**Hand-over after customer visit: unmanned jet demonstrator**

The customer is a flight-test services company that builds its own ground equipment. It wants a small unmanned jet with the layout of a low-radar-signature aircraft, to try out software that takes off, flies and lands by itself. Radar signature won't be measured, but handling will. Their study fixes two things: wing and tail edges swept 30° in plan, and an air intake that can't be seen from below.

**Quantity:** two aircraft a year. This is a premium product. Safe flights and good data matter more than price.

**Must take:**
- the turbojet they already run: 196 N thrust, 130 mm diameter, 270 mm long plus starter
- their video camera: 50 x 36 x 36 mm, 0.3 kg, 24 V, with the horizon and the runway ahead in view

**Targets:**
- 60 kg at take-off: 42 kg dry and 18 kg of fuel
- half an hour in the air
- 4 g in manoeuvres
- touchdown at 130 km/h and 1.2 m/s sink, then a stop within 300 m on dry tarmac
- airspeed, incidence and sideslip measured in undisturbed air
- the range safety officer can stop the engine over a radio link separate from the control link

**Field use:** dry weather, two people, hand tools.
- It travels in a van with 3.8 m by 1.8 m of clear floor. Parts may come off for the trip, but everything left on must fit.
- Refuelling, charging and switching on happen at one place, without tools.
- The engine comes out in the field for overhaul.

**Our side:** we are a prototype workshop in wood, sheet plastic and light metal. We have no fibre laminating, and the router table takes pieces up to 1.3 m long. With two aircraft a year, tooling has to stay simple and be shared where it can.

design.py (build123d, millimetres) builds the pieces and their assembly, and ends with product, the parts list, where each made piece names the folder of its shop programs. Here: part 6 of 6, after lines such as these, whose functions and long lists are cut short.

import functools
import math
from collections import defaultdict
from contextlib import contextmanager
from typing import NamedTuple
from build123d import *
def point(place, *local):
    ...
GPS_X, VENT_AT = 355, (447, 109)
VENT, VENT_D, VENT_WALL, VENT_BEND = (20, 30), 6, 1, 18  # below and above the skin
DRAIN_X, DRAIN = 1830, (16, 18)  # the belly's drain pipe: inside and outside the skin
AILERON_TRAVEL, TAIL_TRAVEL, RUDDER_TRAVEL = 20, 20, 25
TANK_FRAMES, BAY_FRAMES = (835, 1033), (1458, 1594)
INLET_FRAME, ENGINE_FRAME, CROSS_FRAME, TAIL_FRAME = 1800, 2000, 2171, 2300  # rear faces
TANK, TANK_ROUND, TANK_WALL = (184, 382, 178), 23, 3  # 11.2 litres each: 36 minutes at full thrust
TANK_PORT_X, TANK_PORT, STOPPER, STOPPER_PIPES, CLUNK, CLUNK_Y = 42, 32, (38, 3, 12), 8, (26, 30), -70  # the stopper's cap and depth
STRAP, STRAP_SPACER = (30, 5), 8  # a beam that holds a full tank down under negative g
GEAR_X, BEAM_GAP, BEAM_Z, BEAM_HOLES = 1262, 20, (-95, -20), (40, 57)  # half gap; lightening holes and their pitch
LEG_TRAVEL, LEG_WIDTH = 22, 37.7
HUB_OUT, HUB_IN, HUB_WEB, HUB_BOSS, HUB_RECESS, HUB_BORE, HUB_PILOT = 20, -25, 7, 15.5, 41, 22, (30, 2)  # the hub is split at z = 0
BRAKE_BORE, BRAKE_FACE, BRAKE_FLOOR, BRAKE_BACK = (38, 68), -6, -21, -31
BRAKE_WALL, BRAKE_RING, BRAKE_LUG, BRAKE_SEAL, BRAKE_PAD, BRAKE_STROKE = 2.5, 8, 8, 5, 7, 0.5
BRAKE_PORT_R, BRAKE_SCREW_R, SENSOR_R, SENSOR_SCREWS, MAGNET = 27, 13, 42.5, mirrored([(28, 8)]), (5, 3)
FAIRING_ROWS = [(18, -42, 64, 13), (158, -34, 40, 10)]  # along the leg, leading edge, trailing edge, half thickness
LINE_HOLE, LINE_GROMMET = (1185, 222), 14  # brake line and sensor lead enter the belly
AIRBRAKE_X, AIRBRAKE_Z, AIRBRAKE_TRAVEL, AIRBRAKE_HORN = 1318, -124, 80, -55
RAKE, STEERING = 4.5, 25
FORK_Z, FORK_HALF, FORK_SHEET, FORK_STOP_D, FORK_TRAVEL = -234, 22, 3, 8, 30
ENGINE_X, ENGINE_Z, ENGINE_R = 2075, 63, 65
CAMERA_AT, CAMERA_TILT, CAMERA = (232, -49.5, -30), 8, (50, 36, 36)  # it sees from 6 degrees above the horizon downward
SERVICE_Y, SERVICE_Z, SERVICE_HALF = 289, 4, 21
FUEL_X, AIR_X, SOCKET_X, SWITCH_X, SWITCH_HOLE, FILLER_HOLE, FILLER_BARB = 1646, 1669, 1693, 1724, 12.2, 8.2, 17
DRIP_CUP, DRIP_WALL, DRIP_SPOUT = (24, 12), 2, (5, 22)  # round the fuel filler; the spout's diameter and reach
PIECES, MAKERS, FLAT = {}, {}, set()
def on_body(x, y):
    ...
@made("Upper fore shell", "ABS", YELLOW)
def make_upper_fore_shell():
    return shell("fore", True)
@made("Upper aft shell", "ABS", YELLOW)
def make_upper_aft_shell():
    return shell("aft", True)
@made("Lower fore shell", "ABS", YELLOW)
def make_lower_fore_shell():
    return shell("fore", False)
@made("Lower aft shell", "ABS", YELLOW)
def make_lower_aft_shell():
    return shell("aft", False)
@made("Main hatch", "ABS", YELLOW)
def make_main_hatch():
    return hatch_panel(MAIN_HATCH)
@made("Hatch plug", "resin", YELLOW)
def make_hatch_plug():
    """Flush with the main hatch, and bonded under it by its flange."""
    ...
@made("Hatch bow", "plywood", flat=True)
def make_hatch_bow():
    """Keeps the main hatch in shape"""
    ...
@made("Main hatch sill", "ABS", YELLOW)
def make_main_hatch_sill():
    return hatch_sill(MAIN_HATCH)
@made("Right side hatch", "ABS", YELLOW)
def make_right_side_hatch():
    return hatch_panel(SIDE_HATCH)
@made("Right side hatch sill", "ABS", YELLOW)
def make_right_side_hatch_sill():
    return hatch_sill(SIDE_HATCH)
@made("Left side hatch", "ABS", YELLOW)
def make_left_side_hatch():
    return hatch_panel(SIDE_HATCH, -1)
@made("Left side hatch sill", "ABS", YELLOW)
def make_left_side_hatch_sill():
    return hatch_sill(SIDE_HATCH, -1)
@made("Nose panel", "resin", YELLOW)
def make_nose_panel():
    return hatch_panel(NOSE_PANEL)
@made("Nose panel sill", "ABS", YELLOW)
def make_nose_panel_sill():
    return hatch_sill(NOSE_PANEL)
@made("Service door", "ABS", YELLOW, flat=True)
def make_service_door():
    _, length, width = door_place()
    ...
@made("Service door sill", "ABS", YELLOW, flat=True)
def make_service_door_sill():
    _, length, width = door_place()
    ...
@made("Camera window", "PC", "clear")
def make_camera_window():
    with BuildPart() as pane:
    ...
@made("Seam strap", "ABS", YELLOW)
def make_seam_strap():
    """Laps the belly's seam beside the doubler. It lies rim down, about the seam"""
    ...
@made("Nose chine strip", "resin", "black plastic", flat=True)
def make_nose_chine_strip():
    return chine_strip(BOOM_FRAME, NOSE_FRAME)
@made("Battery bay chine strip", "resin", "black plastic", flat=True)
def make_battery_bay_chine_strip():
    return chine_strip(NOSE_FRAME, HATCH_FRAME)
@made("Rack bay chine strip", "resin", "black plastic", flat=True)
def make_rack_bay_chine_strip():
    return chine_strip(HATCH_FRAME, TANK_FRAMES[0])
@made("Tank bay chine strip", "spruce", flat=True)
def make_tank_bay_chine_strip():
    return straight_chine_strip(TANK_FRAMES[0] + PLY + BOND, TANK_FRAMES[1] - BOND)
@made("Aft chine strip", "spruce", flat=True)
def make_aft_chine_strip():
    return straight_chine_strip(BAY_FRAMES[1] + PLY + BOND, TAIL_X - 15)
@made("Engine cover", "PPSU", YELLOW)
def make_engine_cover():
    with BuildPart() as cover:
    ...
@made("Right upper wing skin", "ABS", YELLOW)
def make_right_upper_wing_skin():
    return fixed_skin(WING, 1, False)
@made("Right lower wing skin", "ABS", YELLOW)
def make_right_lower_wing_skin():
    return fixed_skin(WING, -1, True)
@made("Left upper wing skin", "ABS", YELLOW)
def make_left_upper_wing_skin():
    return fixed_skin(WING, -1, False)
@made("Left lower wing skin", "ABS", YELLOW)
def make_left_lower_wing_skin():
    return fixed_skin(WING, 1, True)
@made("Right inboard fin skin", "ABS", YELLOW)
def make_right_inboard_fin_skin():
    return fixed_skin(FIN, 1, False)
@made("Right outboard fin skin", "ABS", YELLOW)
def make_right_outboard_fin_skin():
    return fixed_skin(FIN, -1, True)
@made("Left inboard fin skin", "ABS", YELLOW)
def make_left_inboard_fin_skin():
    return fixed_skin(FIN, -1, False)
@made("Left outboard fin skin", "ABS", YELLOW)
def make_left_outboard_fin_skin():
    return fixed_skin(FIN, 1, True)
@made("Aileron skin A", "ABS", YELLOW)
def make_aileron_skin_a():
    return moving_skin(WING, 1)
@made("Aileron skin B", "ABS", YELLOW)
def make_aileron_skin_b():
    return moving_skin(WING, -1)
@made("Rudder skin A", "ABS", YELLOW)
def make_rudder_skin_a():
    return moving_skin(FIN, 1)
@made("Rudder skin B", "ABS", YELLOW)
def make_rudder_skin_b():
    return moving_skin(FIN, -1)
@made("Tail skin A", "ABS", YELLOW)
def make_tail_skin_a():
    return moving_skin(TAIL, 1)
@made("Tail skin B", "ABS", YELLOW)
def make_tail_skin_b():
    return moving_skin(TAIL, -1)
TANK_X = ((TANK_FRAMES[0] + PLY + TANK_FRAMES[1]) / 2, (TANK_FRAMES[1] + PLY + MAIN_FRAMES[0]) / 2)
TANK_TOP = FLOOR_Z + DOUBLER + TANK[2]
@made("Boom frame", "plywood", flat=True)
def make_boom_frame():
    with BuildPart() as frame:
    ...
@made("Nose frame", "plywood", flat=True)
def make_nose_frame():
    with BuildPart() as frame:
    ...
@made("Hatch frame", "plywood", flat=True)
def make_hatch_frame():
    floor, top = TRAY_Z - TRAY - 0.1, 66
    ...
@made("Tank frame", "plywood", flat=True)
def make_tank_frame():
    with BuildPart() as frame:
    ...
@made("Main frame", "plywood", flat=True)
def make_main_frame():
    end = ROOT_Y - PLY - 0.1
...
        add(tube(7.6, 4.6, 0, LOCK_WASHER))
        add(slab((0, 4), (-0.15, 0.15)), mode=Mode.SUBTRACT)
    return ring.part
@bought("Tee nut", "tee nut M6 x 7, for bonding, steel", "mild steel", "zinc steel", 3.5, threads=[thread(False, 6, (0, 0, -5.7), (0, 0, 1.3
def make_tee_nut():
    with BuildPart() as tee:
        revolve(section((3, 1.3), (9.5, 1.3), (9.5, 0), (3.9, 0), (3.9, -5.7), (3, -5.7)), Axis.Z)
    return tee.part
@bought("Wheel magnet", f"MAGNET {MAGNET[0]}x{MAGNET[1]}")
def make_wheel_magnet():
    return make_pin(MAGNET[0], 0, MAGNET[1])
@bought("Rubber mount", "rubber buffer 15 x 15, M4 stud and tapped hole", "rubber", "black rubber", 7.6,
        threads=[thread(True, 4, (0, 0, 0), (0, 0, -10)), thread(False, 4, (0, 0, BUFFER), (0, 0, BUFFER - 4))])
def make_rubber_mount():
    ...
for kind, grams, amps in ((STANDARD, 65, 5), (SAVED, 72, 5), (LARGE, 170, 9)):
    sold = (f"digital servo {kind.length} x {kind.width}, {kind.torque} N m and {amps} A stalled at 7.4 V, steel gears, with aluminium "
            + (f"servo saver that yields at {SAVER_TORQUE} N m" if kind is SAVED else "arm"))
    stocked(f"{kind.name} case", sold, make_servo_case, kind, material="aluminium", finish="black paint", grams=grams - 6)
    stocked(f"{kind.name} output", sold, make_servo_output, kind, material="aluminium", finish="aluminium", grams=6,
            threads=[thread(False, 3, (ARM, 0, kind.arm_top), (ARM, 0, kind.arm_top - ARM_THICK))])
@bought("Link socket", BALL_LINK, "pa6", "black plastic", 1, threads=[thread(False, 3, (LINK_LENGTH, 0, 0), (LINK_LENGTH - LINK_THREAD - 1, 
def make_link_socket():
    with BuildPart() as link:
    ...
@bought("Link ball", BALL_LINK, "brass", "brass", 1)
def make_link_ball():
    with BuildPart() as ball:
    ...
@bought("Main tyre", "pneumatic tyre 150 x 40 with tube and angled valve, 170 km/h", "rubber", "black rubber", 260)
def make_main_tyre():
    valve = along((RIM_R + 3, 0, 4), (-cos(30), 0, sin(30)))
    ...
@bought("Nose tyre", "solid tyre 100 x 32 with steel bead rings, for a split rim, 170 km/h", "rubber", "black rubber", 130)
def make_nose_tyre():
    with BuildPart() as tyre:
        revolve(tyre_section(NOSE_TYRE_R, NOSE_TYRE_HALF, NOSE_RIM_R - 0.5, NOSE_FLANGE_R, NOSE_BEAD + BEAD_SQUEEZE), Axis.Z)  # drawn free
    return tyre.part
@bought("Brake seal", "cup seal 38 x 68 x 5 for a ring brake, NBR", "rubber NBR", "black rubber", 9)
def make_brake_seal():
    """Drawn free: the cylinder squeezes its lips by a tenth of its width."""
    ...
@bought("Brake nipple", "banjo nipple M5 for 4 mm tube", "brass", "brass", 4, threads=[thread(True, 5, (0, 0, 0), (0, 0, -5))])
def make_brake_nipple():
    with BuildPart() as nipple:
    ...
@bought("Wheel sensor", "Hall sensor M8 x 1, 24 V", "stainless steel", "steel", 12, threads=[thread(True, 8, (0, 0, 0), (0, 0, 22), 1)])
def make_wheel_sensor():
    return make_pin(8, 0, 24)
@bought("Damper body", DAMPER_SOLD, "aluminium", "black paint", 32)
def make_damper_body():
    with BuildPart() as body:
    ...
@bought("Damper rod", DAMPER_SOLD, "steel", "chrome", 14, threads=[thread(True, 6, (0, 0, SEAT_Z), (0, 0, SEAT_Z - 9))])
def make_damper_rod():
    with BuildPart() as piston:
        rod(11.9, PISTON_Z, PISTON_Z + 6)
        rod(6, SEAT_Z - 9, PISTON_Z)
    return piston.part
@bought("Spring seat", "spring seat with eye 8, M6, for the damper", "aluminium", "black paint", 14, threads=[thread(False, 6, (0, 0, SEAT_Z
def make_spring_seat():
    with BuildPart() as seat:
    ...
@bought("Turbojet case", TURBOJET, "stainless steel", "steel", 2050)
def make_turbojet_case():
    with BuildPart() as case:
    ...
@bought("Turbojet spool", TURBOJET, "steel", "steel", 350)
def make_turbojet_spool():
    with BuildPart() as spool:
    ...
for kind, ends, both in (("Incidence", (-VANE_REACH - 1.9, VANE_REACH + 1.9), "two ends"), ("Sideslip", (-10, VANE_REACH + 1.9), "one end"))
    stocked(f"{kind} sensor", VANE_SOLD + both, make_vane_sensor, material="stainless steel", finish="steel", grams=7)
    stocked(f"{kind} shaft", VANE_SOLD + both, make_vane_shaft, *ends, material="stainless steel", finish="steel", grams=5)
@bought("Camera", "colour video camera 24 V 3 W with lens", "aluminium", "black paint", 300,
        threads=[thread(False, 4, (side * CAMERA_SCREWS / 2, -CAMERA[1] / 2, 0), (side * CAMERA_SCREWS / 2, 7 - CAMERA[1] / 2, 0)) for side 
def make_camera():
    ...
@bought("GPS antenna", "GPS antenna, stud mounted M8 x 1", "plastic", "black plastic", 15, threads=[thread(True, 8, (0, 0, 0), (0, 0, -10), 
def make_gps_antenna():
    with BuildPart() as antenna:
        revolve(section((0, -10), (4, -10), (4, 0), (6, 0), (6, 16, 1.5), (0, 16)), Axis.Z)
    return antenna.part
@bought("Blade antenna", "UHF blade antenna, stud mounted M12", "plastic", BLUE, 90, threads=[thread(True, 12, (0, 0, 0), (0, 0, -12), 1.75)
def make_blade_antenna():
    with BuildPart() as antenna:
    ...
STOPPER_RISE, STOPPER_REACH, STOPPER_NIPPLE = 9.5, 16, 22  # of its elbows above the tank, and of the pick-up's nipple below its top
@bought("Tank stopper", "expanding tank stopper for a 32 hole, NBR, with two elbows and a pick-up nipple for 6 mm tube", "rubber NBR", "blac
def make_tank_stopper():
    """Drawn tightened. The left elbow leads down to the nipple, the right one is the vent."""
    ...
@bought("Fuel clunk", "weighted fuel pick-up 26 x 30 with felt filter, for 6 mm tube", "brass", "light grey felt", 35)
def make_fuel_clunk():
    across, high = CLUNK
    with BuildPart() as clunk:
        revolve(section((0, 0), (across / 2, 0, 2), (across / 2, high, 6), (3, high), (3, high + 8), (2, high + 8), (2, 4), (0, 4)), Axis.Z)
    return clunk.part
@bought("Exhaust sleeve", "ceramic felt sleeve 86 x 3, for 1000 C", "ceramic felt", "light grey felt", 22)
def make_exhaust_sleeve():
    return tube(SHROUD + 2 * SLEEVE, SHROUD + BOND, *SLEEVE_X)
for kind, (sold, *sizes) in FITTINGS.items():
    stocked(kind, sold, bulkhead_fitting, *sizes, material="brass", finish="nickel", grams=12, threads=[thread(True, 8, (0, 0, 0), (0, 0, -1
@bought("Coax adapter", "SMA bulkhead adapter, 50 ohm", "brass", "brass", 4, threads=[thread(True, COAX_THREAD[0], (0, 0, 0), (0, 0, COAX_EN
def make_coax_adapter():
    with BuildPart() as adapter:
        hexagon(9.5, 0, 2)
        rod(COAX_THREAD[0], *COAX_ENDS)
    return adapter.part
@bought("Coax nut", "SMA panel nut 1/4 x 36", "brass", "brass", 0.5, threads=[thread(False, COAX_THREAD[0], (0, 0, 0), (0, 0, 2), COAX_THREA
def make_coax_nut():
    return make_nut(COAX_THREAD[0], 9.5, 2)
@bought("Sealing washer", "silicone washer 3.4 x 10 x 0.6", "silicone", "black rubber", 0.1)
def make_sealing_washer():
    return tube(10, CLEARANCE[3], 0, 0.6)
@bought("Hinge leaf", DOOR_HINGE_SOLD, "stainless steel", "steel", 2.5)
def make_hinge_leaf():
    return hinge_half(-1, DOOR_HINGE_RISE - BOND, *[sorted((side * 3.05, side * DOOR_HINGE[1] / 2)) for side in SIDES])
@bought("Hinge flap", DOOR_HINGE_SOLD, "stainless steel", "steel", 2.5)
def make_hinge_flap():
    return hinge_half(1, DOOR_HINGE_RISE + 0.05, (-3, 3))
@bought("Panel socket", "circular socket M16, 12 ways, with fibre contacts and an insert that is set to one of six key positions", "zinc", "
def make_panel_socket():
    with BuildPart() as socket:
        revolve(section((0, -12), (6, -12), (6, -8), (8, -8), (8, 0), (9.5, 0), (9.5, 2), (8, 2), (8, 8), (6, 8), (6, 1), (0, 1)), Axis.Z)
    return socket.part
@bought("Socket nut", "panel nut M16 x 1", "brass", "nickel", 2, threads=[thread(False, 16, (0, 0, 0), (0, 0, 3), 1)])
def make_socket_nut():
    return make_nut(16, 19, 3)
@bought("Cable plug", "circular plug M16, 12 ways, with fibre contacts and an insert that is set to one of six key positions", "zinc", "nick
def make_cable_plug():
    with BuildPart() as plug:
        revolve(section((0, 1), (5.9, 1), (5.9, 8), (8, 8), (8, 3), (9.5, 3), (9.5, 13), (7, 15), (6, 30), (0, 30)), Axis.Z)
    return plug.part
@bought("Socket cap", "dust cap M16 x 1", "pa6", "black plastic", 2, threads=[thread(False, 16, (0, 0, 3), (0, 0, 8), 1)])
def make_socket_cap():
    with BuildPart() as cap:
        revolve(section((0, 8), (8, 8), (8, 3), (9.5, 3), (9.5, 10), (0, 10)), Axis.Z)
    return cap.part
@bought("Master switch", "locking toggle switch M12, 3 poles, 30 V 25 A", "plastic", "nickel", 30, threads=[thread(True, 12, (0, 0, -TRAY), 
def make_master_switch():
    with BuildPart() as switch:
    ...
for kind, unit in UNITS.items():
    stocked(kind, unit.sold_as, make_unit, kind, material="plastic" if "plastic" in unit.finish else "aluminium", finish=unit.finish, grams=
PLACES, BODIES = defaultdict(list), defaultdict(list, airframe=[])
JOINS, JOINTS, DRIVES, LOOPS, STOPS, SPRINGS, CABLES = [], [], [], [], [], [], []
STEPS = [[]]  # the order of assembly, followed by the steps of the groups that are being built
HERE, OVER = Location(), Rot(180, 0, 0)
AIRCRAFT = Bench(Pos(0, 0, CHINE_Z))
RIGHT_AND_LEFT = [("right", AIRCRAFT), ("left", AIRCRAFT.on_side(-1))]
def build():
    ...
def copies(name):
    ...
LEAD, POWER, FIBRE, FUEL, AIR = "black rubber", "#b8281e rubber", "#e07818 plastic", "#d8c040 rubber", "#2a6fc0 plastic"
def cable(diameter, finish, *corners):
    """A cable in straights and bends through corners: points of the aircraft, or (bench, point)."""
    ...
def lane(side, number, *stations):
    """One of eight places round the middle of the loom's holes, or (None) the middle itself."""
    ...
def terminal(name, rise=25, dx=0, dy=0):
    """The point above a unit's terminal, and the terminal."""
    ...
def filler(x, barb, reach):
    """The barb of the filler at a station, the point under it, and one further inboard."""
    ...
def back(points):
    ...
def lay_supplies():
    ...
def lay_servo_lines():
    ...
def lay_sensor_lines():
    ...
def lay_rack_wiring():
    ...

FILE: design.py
def lay_engine_lines():
    vent, top, ports = on_body(*VENT_AT), TANK_TOP + STOPPER_RISE, [x + TANK_PORT_X for x in TANK_X]
    over = top + STRAP[1]  # where a hose crosses a strap
    elbow = lambda tank, side, out, high=top: [(ports[tank], side * (STOPPER_PIPES + STOPPER_REACH + k), z) for k, z in ((0, top), (out, high))]
    cable(6, FUEL, *elbow(0, 1, 136, over), (TANK_FRAMES[0] - 50, 160, top), (730, 170, 62), (550, 165, 58), (490, 125, 46), point(vent, 0, 0, -VENT[0] - 26), point(vent, 0, 0, -VENT[0]))
    cable(6, FUEL, *elbow(0, -1, 40), (ports[0] + 95, -64, top), (ports[0] + 95, 64, over), *back(elbow(1, 1, 40, over)))
    for x in ports:  # from the stopper's nipple to the clunk, with slack to follow the fuel
        floor = TANK_TOP - TANK[2] + TANK_WALL
        cable(6, FUEL, (x, -STOPPER_PIPES, TANK_TOP - STOPPER_NIPPLE), (x, -STOPPER_PIPES, 15), (x - 60, CLUNK_Y / 2, 5), (x, CLUNK_Y, -20), (x, CLUNK_Y, floor + CLUNK[1] + 8))
    cable(6, FUEL, *elbow(1, -1, 70), (1340, -90, top), *terminal("Air trap", 60, dx=-3))
    cable(6, FUEL, *filler(FUEL_X, FILLER_BARB - DRIP_WALL, 125), (1560, 150, 25), *terminal("Air trap", 45, dy=3))
    spout, drain = (FUEL_X, SERVICE_Y - DRIP_SPOUT[1], SERVICE_Z + DRIP_WALL + 1), OVER * on_body(DRAIN_X, 0)
    cable(5, FUEL, spout, (FUEL_X, 235, spout[2]), (1680, 150, -25), (1780, 25, -38), *[point(drain, 0, 0, -DRAIN[0] - up) for up in (46, 0)])
    cable(4, FUEL, *back(terminal("Air trap", 20, dx=3)), *terminal("Fuel pump", 30, dx=-3))
    cable(4, FUEL, *back(terminal("Fuel pump", 22, dy=3)), *terminal("Fuel valve", 28, dx=-3))
    entry = ENGINE_X + 22
    # Each line swings out over the belly in a loop of slack, so that the engine can be lifted before they are undone
    under = lambda y: [(1640, y, -15), (ENGINE_FRAME - 40, y, -25), (ENGINE_FRAME + 12, y, -25), (ENGINE_FRAME + 40, 10 * y, -60), (entry, 10 * y, -60), (entry, y, -60),
                       (entry, y, ENGINE_Z - math.sqrt(ENGINE_R ** 2 - y ** 2))]
    cable(4, FUEL, *back(terminal("Fuel valve", 25, dx=3)), *under(7))
    cable(6, LEAD, *back(terminal("Engine controller", 25, dx=3)), *under(-7))
    for name, rise in (("Fuel pump", 22), ("Fuel valve", 40)):  # plus by the termination receiver's contact, minus by the controller
        cable(2, POWER, *back(terminal("Engine controller", 32, dy=3)), *terminal(name, rise, dy=-3))
        cable(2, POWER, *back(terminal("Termination receiver", 36, dx=3)), *terminal(name, rise + 4, dx=3, dy=-3))


def lay_brake_lines():
    cable(4, AIR, *filler(AIR_X, FILLER_BARB, 250), *terminal("Air bottle", 35, dx=4))
    cable(4, AIR, *back(terminal("Air bottle", 18)), *terminal("Brake valve", 32, dx=4))
    for side, bench in RIGHT_AND_LEFT:
        leg, (x, y) = bench.at(PIVOT).moving(f"{side} leg"), LINE_HOLE
        blade, axle = leg.at(BLADE), leg.at(AXLE)

        def down_the_leg(number, aside):
            channel = -LEG_WIDTH / 2 - 4.5
            return [*lane(bench.hand, number, 1330, x + 10), (bench, (x + aside, y, -30)), (bench, (x + aside, y, -108)), (bench, (GEAR_X - 38, y + 22 + aside, -120)),
                    (blade, (channel - 2, aside, 6)), (blade, (channel, aside, FAIRING_ROWS[0][0] + 14)), (blade, (channel, aside, FAIRING_ROWS[1][0] + (22 if aside < 0 else 10)))]

        cable(4, AIR, *back(terminal("Brake valve", 25, dx=-3, dy=2 * bench.hand)), *down_the_leg(7, -2),
              *[(axle, at) for at in ((-BRAKE_PORT_R, -12, BRAKE_BACK - 6),)])
        cable(3, LEAD, (1480, 60, 48), (1490, 45, 50), (1440, 10 * bench.hand, 62), *down_the_leg(4 if bench.hand > 0 else 3, 2),
              *[(axle, at) for at in ((-44, -22, -54), (-30, -12, -74), (SENSOR_R, 0, -74), (SENSOR_R, 0, HUB_IN - 25.5))])


def lay_cables():
    for lay in (lay_supplies, lay_servo_lines, lay_sensor_lines, lay_rack_wiring, lay_engine_lines, lay_brake_lines):
        lay()


if __name__ == "__main__":
    build()
    assembly = Compound(children=[
        *copies("Upper fore shell"),  # Upper fore shell
        *copies("Upper aft shell"),  # Upper aft shell
        *copies("Lower fore shell"),  # Lower fore shell
        *copies("Lower aft shell"),  # Lower aft shell
        *copies("Main hatch"),  # Main hatch
        *copies("Hatch plug"),  # Hatch plug
        *copies("Hatch bow"),  # Hatch bow
        *copies("Main hatch sill"),  # Main hatch sill
        *copies("Right side hatch"),  # Right side hatch
        *copies("Right side hatch sill"),  # Right side hatch sill
        *copies("Left side hatch"),  # Left side hatch
        *copies("Left side hatch sill"),  # Left side hatch sill
        *copies("Nose panel"),  # Nose panel
        *copies("Nose panel sill"),  # Nose panel sill
        *copies("Service door"),  # Service door
        *copies("Service door sill"),  # Service door sill
        *copies("Camera window"),  # Camera window
        *copies("Seam strap"),  # Seam strap
        *copies("Nose chine strip"),  # Nose chine strip
        *copies("Battery bay chine strip"),  # Battery bay chine strip
        *copies("Rack bay chine strip"),  # Rack bay chine strip
        *copies("Tank bay chine strip"),  # Tank bay chine strip
        *copies("Aft chine strip"),  # Aft chine strip
        *copies("Engine cover"),  # Engine cover
        *copies("Right upper wing skin"),  # Right upper wing skin
        *copies("Right lower wing skin"),  # Right lower wing skin
        *copies("Left upper wing skin"),  # Left upper wing skin
        *copies("Left lower wing skin"),  # Left lower wing skin
        *copies("Right inboard fin skin"),  # Right inboard fin skin
        *copies("Right outboard fin skin"),  # Right outboard fin skin
        *copies("Left inboard fin skin"),  # Left inboard fin skin
        *copies("Left outboard fin skin"),  # Left outboard fin skin
        *copies("Aileron skin A"),  # Aileron skin A
        *copies("Aileron skin B"),  # Aileron skin B
        *copies("Rudder skin A"),  # Rudder skin A
        *copies("Rudder skin B"),  # Rudder skin B
        *copies("Tail skin A"),  # Tail skin A
        *copies("Tail skin B"),  # Tail skin B
        *copies("Boom frame"),  # Boom frame
        *copies("Nose frame"),  # Nose frame
        *copies("Hatch frame"),  # Hatch frame
        *copies("Tank frame"),  # Tank frame
        *copies("Main frame"),  # Main frame
        *copies("Bay frame"),  # Bay frame
        *copies("Ramp frame"),  # Ramp frame
        *copies("Inlet frame"),  # Inlet frame
        *copies("Nose web"),  # Nose web
        *copies("Fore keel"),  # Fore keel
        *copies("Aft keel"),  # Aft keel
        *copies("Service panel"),  # Service panel
        *copies("Drip cup"),  # Drip cup
        *copies("Engine frame"),  # Engine frame
        *copies("Cross frame"),  # Cross frame
        *copies("Tail frame"),  # Tail frame
        *copies("Root wall"),  # Root wall
        *copies("Wing joiner"),  # Wing joiner
        *copies("Stringer"),  # Stringer
        *copies("Fore tray"),  # Fore tray
        *copies("Aft tray"),  # Aft tray
        *copies("Tank floor"),  # Tank floor
        *copies("Belly doubler"),  # Belly doubler
        *copies("Nut strip"),  # Nut strip
        *copies("Antenna doubler"),  # Antenna doubler
        *copies("Vent doubler"),  # Vent doubler
        *copies("Fuel tank"),  # Fuel tank
        *copies("Tank pad"),  # Tank pad
        *copies("Tank strap"),  # Tank strap
        *copies("Tail plate"),  # Tail plate
        *copies("Fin bearer"),  # Fin bearer
        *copies("Fin socket"),  # Fin socket
        *copies("Engine rail"),  # Engine rail
        *copies("Wing front spar"),  # Wing front spar
        *copies("Tail spar"),  # Tail spar
        *copies("Wing rear spar"),  # Wing rear spar
        *copies("Fin rear spar"),  # Fin rear spar
        *copies("Wing stringer"),  # Wing stringer
        *copies("Tail stringer"),  # Tail stringer
        *copies("Wing nose tube"),  # Wing nose tube
        *copies("Tail nose tube"),  # Tail nose tube
        *copies("Fin nose tube"),  # Fin nose tube
        *copies("Wing rib"),  # Wing rib
        *copies("Joiner rib"),  # Joiner rib
        *copies("Wing root rib"),  # Wing root rib
        *copies("Root fillet rib"),  # Root fillet rib
        *copies("Tail root rib"),  # Tail root rib
        *copies("Tail rib"),  # Tail rib
        *copies("Tail drive rib"),  # Tail drive rib
        *copies("Fin rib"),  # Fin rib
        *copies("Aileron rib"),  # Aileron rib
        *copies("Rudder rib"),  # Rudder rib
        *copies("Aileron horn"),  # Aileron horn
        *copies("Rudder horn"),  # Rudder horn
        *copies("Hinge bracket"),  # Hinge bracket
        *copies("Aileron hinge wire"),  # Aileron hinge wire
        *copies("Rudder hinge wire"),  # Rudder hinge wire
        *copies("Wing tip plate"),  # Wing tip plate
        *copies("Fin tip plate"),  # Fin tip plate
        *copies("Aileron end plate"),  # Aileron end plate
        *copies("Aileron tip plate"),  # Aileron tip plate
        *copies("Rudder tip plate"),  # Rudder tip plate
        *copies("Rudder root plate"),  # Rudder root plate
        *copies("Tail tip plate"),  # Tail tip plate
        *copies("Tail root plate"),  # Tail root plate
        *copies("Fin spar"),  # Fin spar
        *copies("Fin stub"),  # Fin stub
        *copies("Tail spindle"),  # Tail spindle
        *copies("Tail spacer"),  # Tail spacer
        *copies("Lever spacer"),  # Lever spacer
        *copies("Tail lever"),  # Tail lever
        *copies("Right wing servo cover"),  # Right wing servo cover
        *copies("Left wing servo cover"),  # Left wing servo cover
        *copies("Right fin servo cover"),  # Right fin servo cover
        *copies("Left fin servo cover"),  # Left fin servo cover
        *copies("Gear beam"),  # Gear beam
        *copies("Main leg"),  # Main leg
        *copies("Leaf spring"),  # Leaf spring
        *copies("Leg fairing nose"),  # Leg fairing nose
        *copies("Leg fairing tail"),  # Leg fairing tail
        *copies("Belly fairing A"),  # Belly fairing A
        *copies("Belly fairing B"),  # Belly fairing B
        *copies("Outer hub"),  # Outer hub
        *copies("Inner hub"),  # Inner hub
        *copies("Hub cap"),  # Hub cap
        *copies("Main bearing spacer"),  # Main bearing spacer
        *copies("Brake housing"),  # Brake housing
        *copies("Brake ring"),  # Brake ring
        *copies("Sensor bracket"),  # Sensor bracket
        *copies("Airbrake plate"),  # Airbrake plate
        *copies("Airbrake arm"),  # Airbrake arm
        *copies("Airbrake lug"),  # Airbrake lug
        *copies("Airbrake servo bracket"),  # Airbrake servo bracket
        *copies("Steering servo bracket"),  # Steering servo bracket
        *copies("Strut plate"),  # Strut plate
        *copies("Strut block"),  # Strut block
        *copies("Nose strut"),  # Nose strut
        *copies("Strut foot"),  # Strut foot
        *copies("Thrust collar"),  # Thrust collar
        *copies("Tiller"),  # Tiller
        *copies("Spring clamp"),  # Spring clamp
        *copies("Fork cheek"),  # Fork cheek
        *copies("Fork stop"),  # Fork stop
        *copies("Fork spacer"),  # Fork spacer
        *copies("Nose spring"),  # Nose spring
        *copies("Nose hub"),  # Nose hub
        *copies("Nose bearing spacer"),  # Nose bearing spacer
        *copies("Nose axle spacer"),  # Nose axle spacer
        *copies("Engine band"),  # Engine band
        *copies("Engine shield"),  # Engine shield
        *copies("Band pad"),  # Band pad
        *copies("Exhaust duct"),  # Exhaust duct
        *copies("Exhaust shroud"),  # Exhaust shroud
        *copies("Exhaust stay"),  # Exhaust stay
        *copies("Exhaust arm"),  # Exhaust arm
        *copies("Heat shield"),  # Heat shield
        *copies("Intake duct"),  # Intake duct
        *copies("Vent pipe"),  # Vent pipe
        *copies("Drain pipe"),  # Drain pipe
        *copies("Boom tube"),  # Boom tube
        *copies("Boom socket"),  # Boom socket
        *copies("Boom reducer"),  # Boom reducer
        *copies("Pitot tube"),  # Pitot tube
        *copies("Pitot tip"),  # Pitot tip
        *copies("Pitot plug"),  # Pitot plug
        *copies("Air vane"),  # Air vane
        *copies("Camera bracket"),  # Camera bracket
        *copies("Rack tray"),  # Rack tray
        *copies("Rack lid"),  # Rack lid
        *copies("Flight control board"),  # Flight control board
        *copies("Power board"),  # Power board
        *copies("Receiver board"),  # Receiver board
        *copies("Spindle bearing outer ring"),  # Spindle bearing outer ring
        *copies("Spindle bearing inner ring"),  # Spindle bearing inner ring
        *copies("Board spacer"),  # Board spacer
        *copies("Anchor nut"),  # Anchor nut
        *copies("Anchor nut M4"),  # Anchor nut M4
        *copies("Set screw M4x6"),  # Set screw M4x6
        *copies("Shim pack"),  # Shim pack
        *copies("Leaf liner"),  # Leaf liner
        *copies("Strap spacer"),  # Strap spacer
        *copies("Shield spacer"),  # Shield spacer
        *copies("Clinch nut"),  # Clinch nut
        *copies("Lock washer"),  # Lock washer
        *copies("Tee nut"),  # Tee nut
        *copies("Wheel magnet"),  # Wheel magnet
        *copies("Rubber mount"),  # Rubber mount
        *copies("Servo case"),  # Servo case
        *copies("Servo output"),  # Servo output
        *copies("Steering servo case"),  # Steering servo case
        *copies("Steering servo output"),  # Steering servo output
        *copies("Tail servo case"),  # Tail servo case
        *copies("Tail servo output"),  # Tail servo output
        *copies("Link socket"),  # Link socket
        *copies("Link ball"),  # Link ball
        *copies("Main tyre"),  # Main tyre
        *copies("Nose tyre"),  # Nose tyre
        *copies("Brake seal"),  # Brake seal
        *copies("Brake nipple"),  # Brake nipple
        *copies("Wheel sensor"),  # Wheel sensor
        *copies("Damper body"),  # Damper body
        *copies("Damper rod"),  # Damper rod
        *copies("Spring seat"),  # Spring seat
        *copies("Turbojet case"),  # Turbojet case
        *copies("Turbojet spool"),  # Turbojet spool
        *copies("Incidence sensor"),  # Incidence sensor
        *copies("Incidence shaft"),  # Incidence shaft
        *copies("Sideslip sensor"),  # Sideslip sensor
        *copies("Sideslip shaft"),  # Sideslip shaft
        *copies("Camera"),  # Camera
        *copies("GPS antenna"),  # GPS antenna
        *copies("Blade antenna"),  # Blade antenna
        *copies("Tank stopper"),  # Tank stopper
        *copies("Fuel clunk"),  # Fuel clunk
        *copies("Exhaust sleeve"),  # Exhaust sleeve
        *copies("Filling coupling"),  # Filling coupling
        *copies("Air valve"),  # Air valve
        *copies("Pitot union"),  # Pitot union
        *copies("Static union"),  # Static union
        *copies("Coax adapter"),  # Coax adapter
        *copies("Coax nut"),  # Coax nut
        *copies("Sealing washer"),  # Sealing washer
        *copies("Hinge leaf"),  # Hinge leaf
        *copies("Hinge flap"),  # Hinge flap
        *copies("Panel socket"),  # Panel socket
        *copies("Socket nut"),  # Socket nut
        *copies("Cable plug"),  # Cable plug
        *copies("Socket cap"),  # Socket cap
        *copies("Master switch"),  # Master switch
        *copies("Avionics battery"),  # Avionics battery
        *copies("Servo battery"),  # Servo battery
        *copies("Engine battery"),  # Engine battery
        *copies("Video transmitter"),  # Video transmitter
        *copies("Radio modem"),  # Radio modem
        *copies("Radar altimeter"),  # Radar altimeter
        *copies("Correction receiver"),  # Correction receiver
        *copies("Air bottle"),  # Air bottle
        *copies("Brake valve"),  # Brake valve
        *copies("Engine controller"),  # Engine controller
        *copies("Air trap"),  # Air trap
        *copies("Fuel pump"),  # Fuel pump
        *copies("Fuel valve"),  # Fuel valve
        *copies("Servo fuse box"),  # Servo fuse box
        *copies("Termination receiver"),  # Termination receiver
        *copies("Attitude reference"),  # Attitude reference
        *copies("Data recorder"),  # Data recorder
        *copies("Air data unit"),  # Air data unit
        *copies("GPS receiver"),  # GPS receiver
        *copies("Thin nut M12"),  # Thin nut M12
        *copies("Grommet 14"),  # Grommet 14
        *copies("Washer M5"),  # Washer M5
        *copies("Cap screw M5x12"),  # Cap screw M5x12
        *copies("Thin nut M8x1"),  # Thin nut M8x1
        *copies("Cap screw M3x16"),  # Cap screw M3x16
        *copies("Lock nut M3"),  # Lock nut M3
        *copies("Cap screw M5x30"),  # Cap screw M5x30
        *copies("Cap screw M4x6"),  # Cap screw M4x6
        *copies("Flanged bush 16"),  # Flanged bush 16
        *copies("Cap screw M4x30"),  # Cap screw M4x30
        *copies("Spring pin 4x24"),  # Spring pin 4x24
        *copies("Cap screw M5x16"),  # Cap screw M5x16
        *copies("Cap screw M3x6"),  # Cap screw M3x6
        *copies("Pushrod M3x45"),  # Pushrod M3x45
        *copies("Nut M3"),  # Nut M3
        *copies("Cap screw M3x12"),  # Cap screw M3x12
        *copies("Spring pin 4x22"),  # Spring pin 4x22
        *copies("Button screw M4x10"),  # Button screw M4x10
        *copies("Shoulder screw 8x50"),  # Shoulder screw 8x50
        *copies("Washer M6"),  # Washer M6
        *copies("Lock nut M6"),  # Lock nut M6
        *copies("Lock nut M5"),  # Lock nut M5
        *copies("Bearing 626 outer ring"),  # Bearing 626 outer ring
        *copies("Bearing 626 inner ring"),  # Bearing 626 inner ring
        *copies("Button screw M3x35"),  # Button screw M3x35
        *copies("Shoulder screw 6x50"),  # Shoulder screw 6x50
        *copies("Washer M4"),  # Washer M4
        *copies("Cap screw M4x12"),  # Cap screw M4x12
        *copies("Dowel 6x16"),  # Dowel 6x16
        *copies("Cap screw M4x14"),  # Cap screw M4x14
        *copies("Cap screw M4x8"),  # Cap screw M4x8
        *copies("Cap screw M4x16"),  # Cap screw M4x16
        *copies("Lock nut M4"),  # Lock nut M4
        *copies("Magnet 10x3"),  # Magnet 10x3
        *copies("Flanged bush 10"),  # Flanged bush 10
        *copies("Spring pin 4x28"),  # Spring pin 4x28
        *copies("Shoulder screw 10x50"),  # Shoulder screw 10x50
        *copies("Washer M8"),  # Washer M8
        *copies("Lock nut M8"),  # Lock nut M8
        *copies("Cap screw M3x8"),  # Cap screw M3x8
        *copies("Countersunk screw M3x10"),  # Countersunk screw M3x10
        *copies("Bearing 7000 outer ring"),  # Bearing 7000 outer ring
        *copies("Bearing 7000 inner ring"),  # Bearing 7000 inner ring
        *copies("Standoff M3x10"),  # Standoff M3x10
        *copies("Shoulder screw 10x60"),  # Shoulder screw 10x60
        *copies("Countersunk screw M3x8"),  # Countersunk screw M3x8
        *copies("Dowel 8x20"),  # Dowel 8x20
        *copies("Tapping screw 2.9x9.5"),  # Tapping screw 2.9x9.5
        *copies("Pushrod M3x30"),  # Pushrod M3x30
        *copies("Cap screw M6x16"),  # Cap screw M6x16
        *copies("Cap screw M4x10"),  # Cap screw M4x10
        *copies("Spring pin 4x30"),  # Spring pin 4x30
        *copies("Cap screw M4x25"),  # Cap screw M4x25
        *copies("Standoff M3x8"),  # Standoff M3x8
        *copies("Standoff M3x25"),  # Standoff M3x25
        *copies("Tapping screw 3.5x25"),  # Tapping screw 3.5x25
        *copies("Dowel 4x24"),  # Dowel 4x24
        *copies("Magnet 10x1.5"),  # Magnet 10x1.5
    ])

    def controls(roll=0, pitch=0, yaw=0):
        return {"right aileron": roll, "left aileron": -roll, "right tail": pitch, "left tail": pitch, "right rudder": yaw, "left rudder": -yaw, "steering": yaw}

    def landing(load, spin):
        return {"right leg": load * LEG_TRAVEL, "left leg": load * LEG_TRAVEL, "nose fork": load * FORK_TRAVEL, "right wheel": -spin, "left wheel": -spin, "nose wheel": 1.5 * spin}

    product = {
        "name": "Saab SHARC technology demonstrator",
        "yearly": 2,
        "pieces": {name: PIECES[name] for name in PLACES},
        "bodies": BODIES,
        "joins": JOINS,
        "joints": JOINTS,
        "drives": DRIVES,
        "loops": LOOPS,
        "stops": STOPS,
        "springs": SPRINGS,
        # Rails, each from its own fused battery, which the ground socket charges in place:
        #   24 V, 3 A: by the master switch and rack plug 3 to the power board, whose fused outlets feed the rack's units, camera and video transmitter (plug 1), modem and
        #     altimeter (plug 2), and the aft bay (plug 4). Its converter gives the flight control board 5 V, 0.4 A. Its first switch drives the brake valve.
        #   7.2 V, 48 A with all servos stalled (six of 5 A, two of 9 A): in 6 mm2 to the fuse box, whose relay the master switch works; from its four 20 A fuses in
        #     2.5 mm2 to the receiver boards, 15 A at most, which fuse each servo and their own logic apart. Each has its own fibre from the flight control board (plugs 1 and 5),
        #     and a lead to each of its servos, which holds motor, bridge and potentiometer. Nose: steering. Centre: ailerons and airbrake. Right and left tail: tail and rudder.
        #   12 V, 10 A while starting: by the master switch to the engine controller, which drives starter and igniter, and switches the minus of pump and fuel valve.
        #     Their plus, 3 A, comes by plug 3, the power board's stop relay, plug 4 and the termination receiver's contact.
        # Sensors: vanes by plug 1, altimeter by plug 2, wheel sensors and the GPS corrections by plug 4, GPS antenna by the coaxial adapter, pressures by the two unions.
        # Fuel: vent, front tank, its clunk, rear tank, its clunk, air trap, pump, valve, engine; it is filled backward from the air trap. Air: valve, bottle, brake valve, both brakes.
        # The minus leads are common, and run in the same cables. Each cable is drawn as one strand, which ends at its unit's terminal
        # Stop: the master switch cuts all drives. The stop relay holds only while the flight control board sends pulses, so that the operator's stop, or a dead or hung
        #   processor, drops it. The termination receiver, on its own radio link, opens the same lead. The pump stops and the valve shuts; the starter still cools the engine.
        "cables": CABLES,
        "order": STEPS[0],
        "balances": True,
        "tools": [{"on": "Camera-1", "at": AIRCRAFT.point(CAMERA_AT), "payload_kg": 0.3}],
        "show": [{"move": {"spool": 720, "airbrake": AIRBRAKE_TRAVEL}, "seconds": 1},
                 {"move": controls(AILERON_TRAVEL, -TAIL_TRAVEL, STEERING), "seconds": 1},
                 {"move": controls(-AILERON_TRAVEL, TAIL_TRAVEL, -STEERING), "seconds": 1.5},
                 {"move": controls() | {"airbrake": 0}, "seconds": 1},
                 {"move": landing(1, 540), "seconds": 0.8},
                 {"move": landing(0, 720) | {"right brake": BRAKE_STROKE, "left brake": BRAKE_STROKE}, "seconds": 0.9}],
        "spec": {"grams": 42000, "volts": 24},  # 60 kg at take-off, less 18 kg of fuel
    }
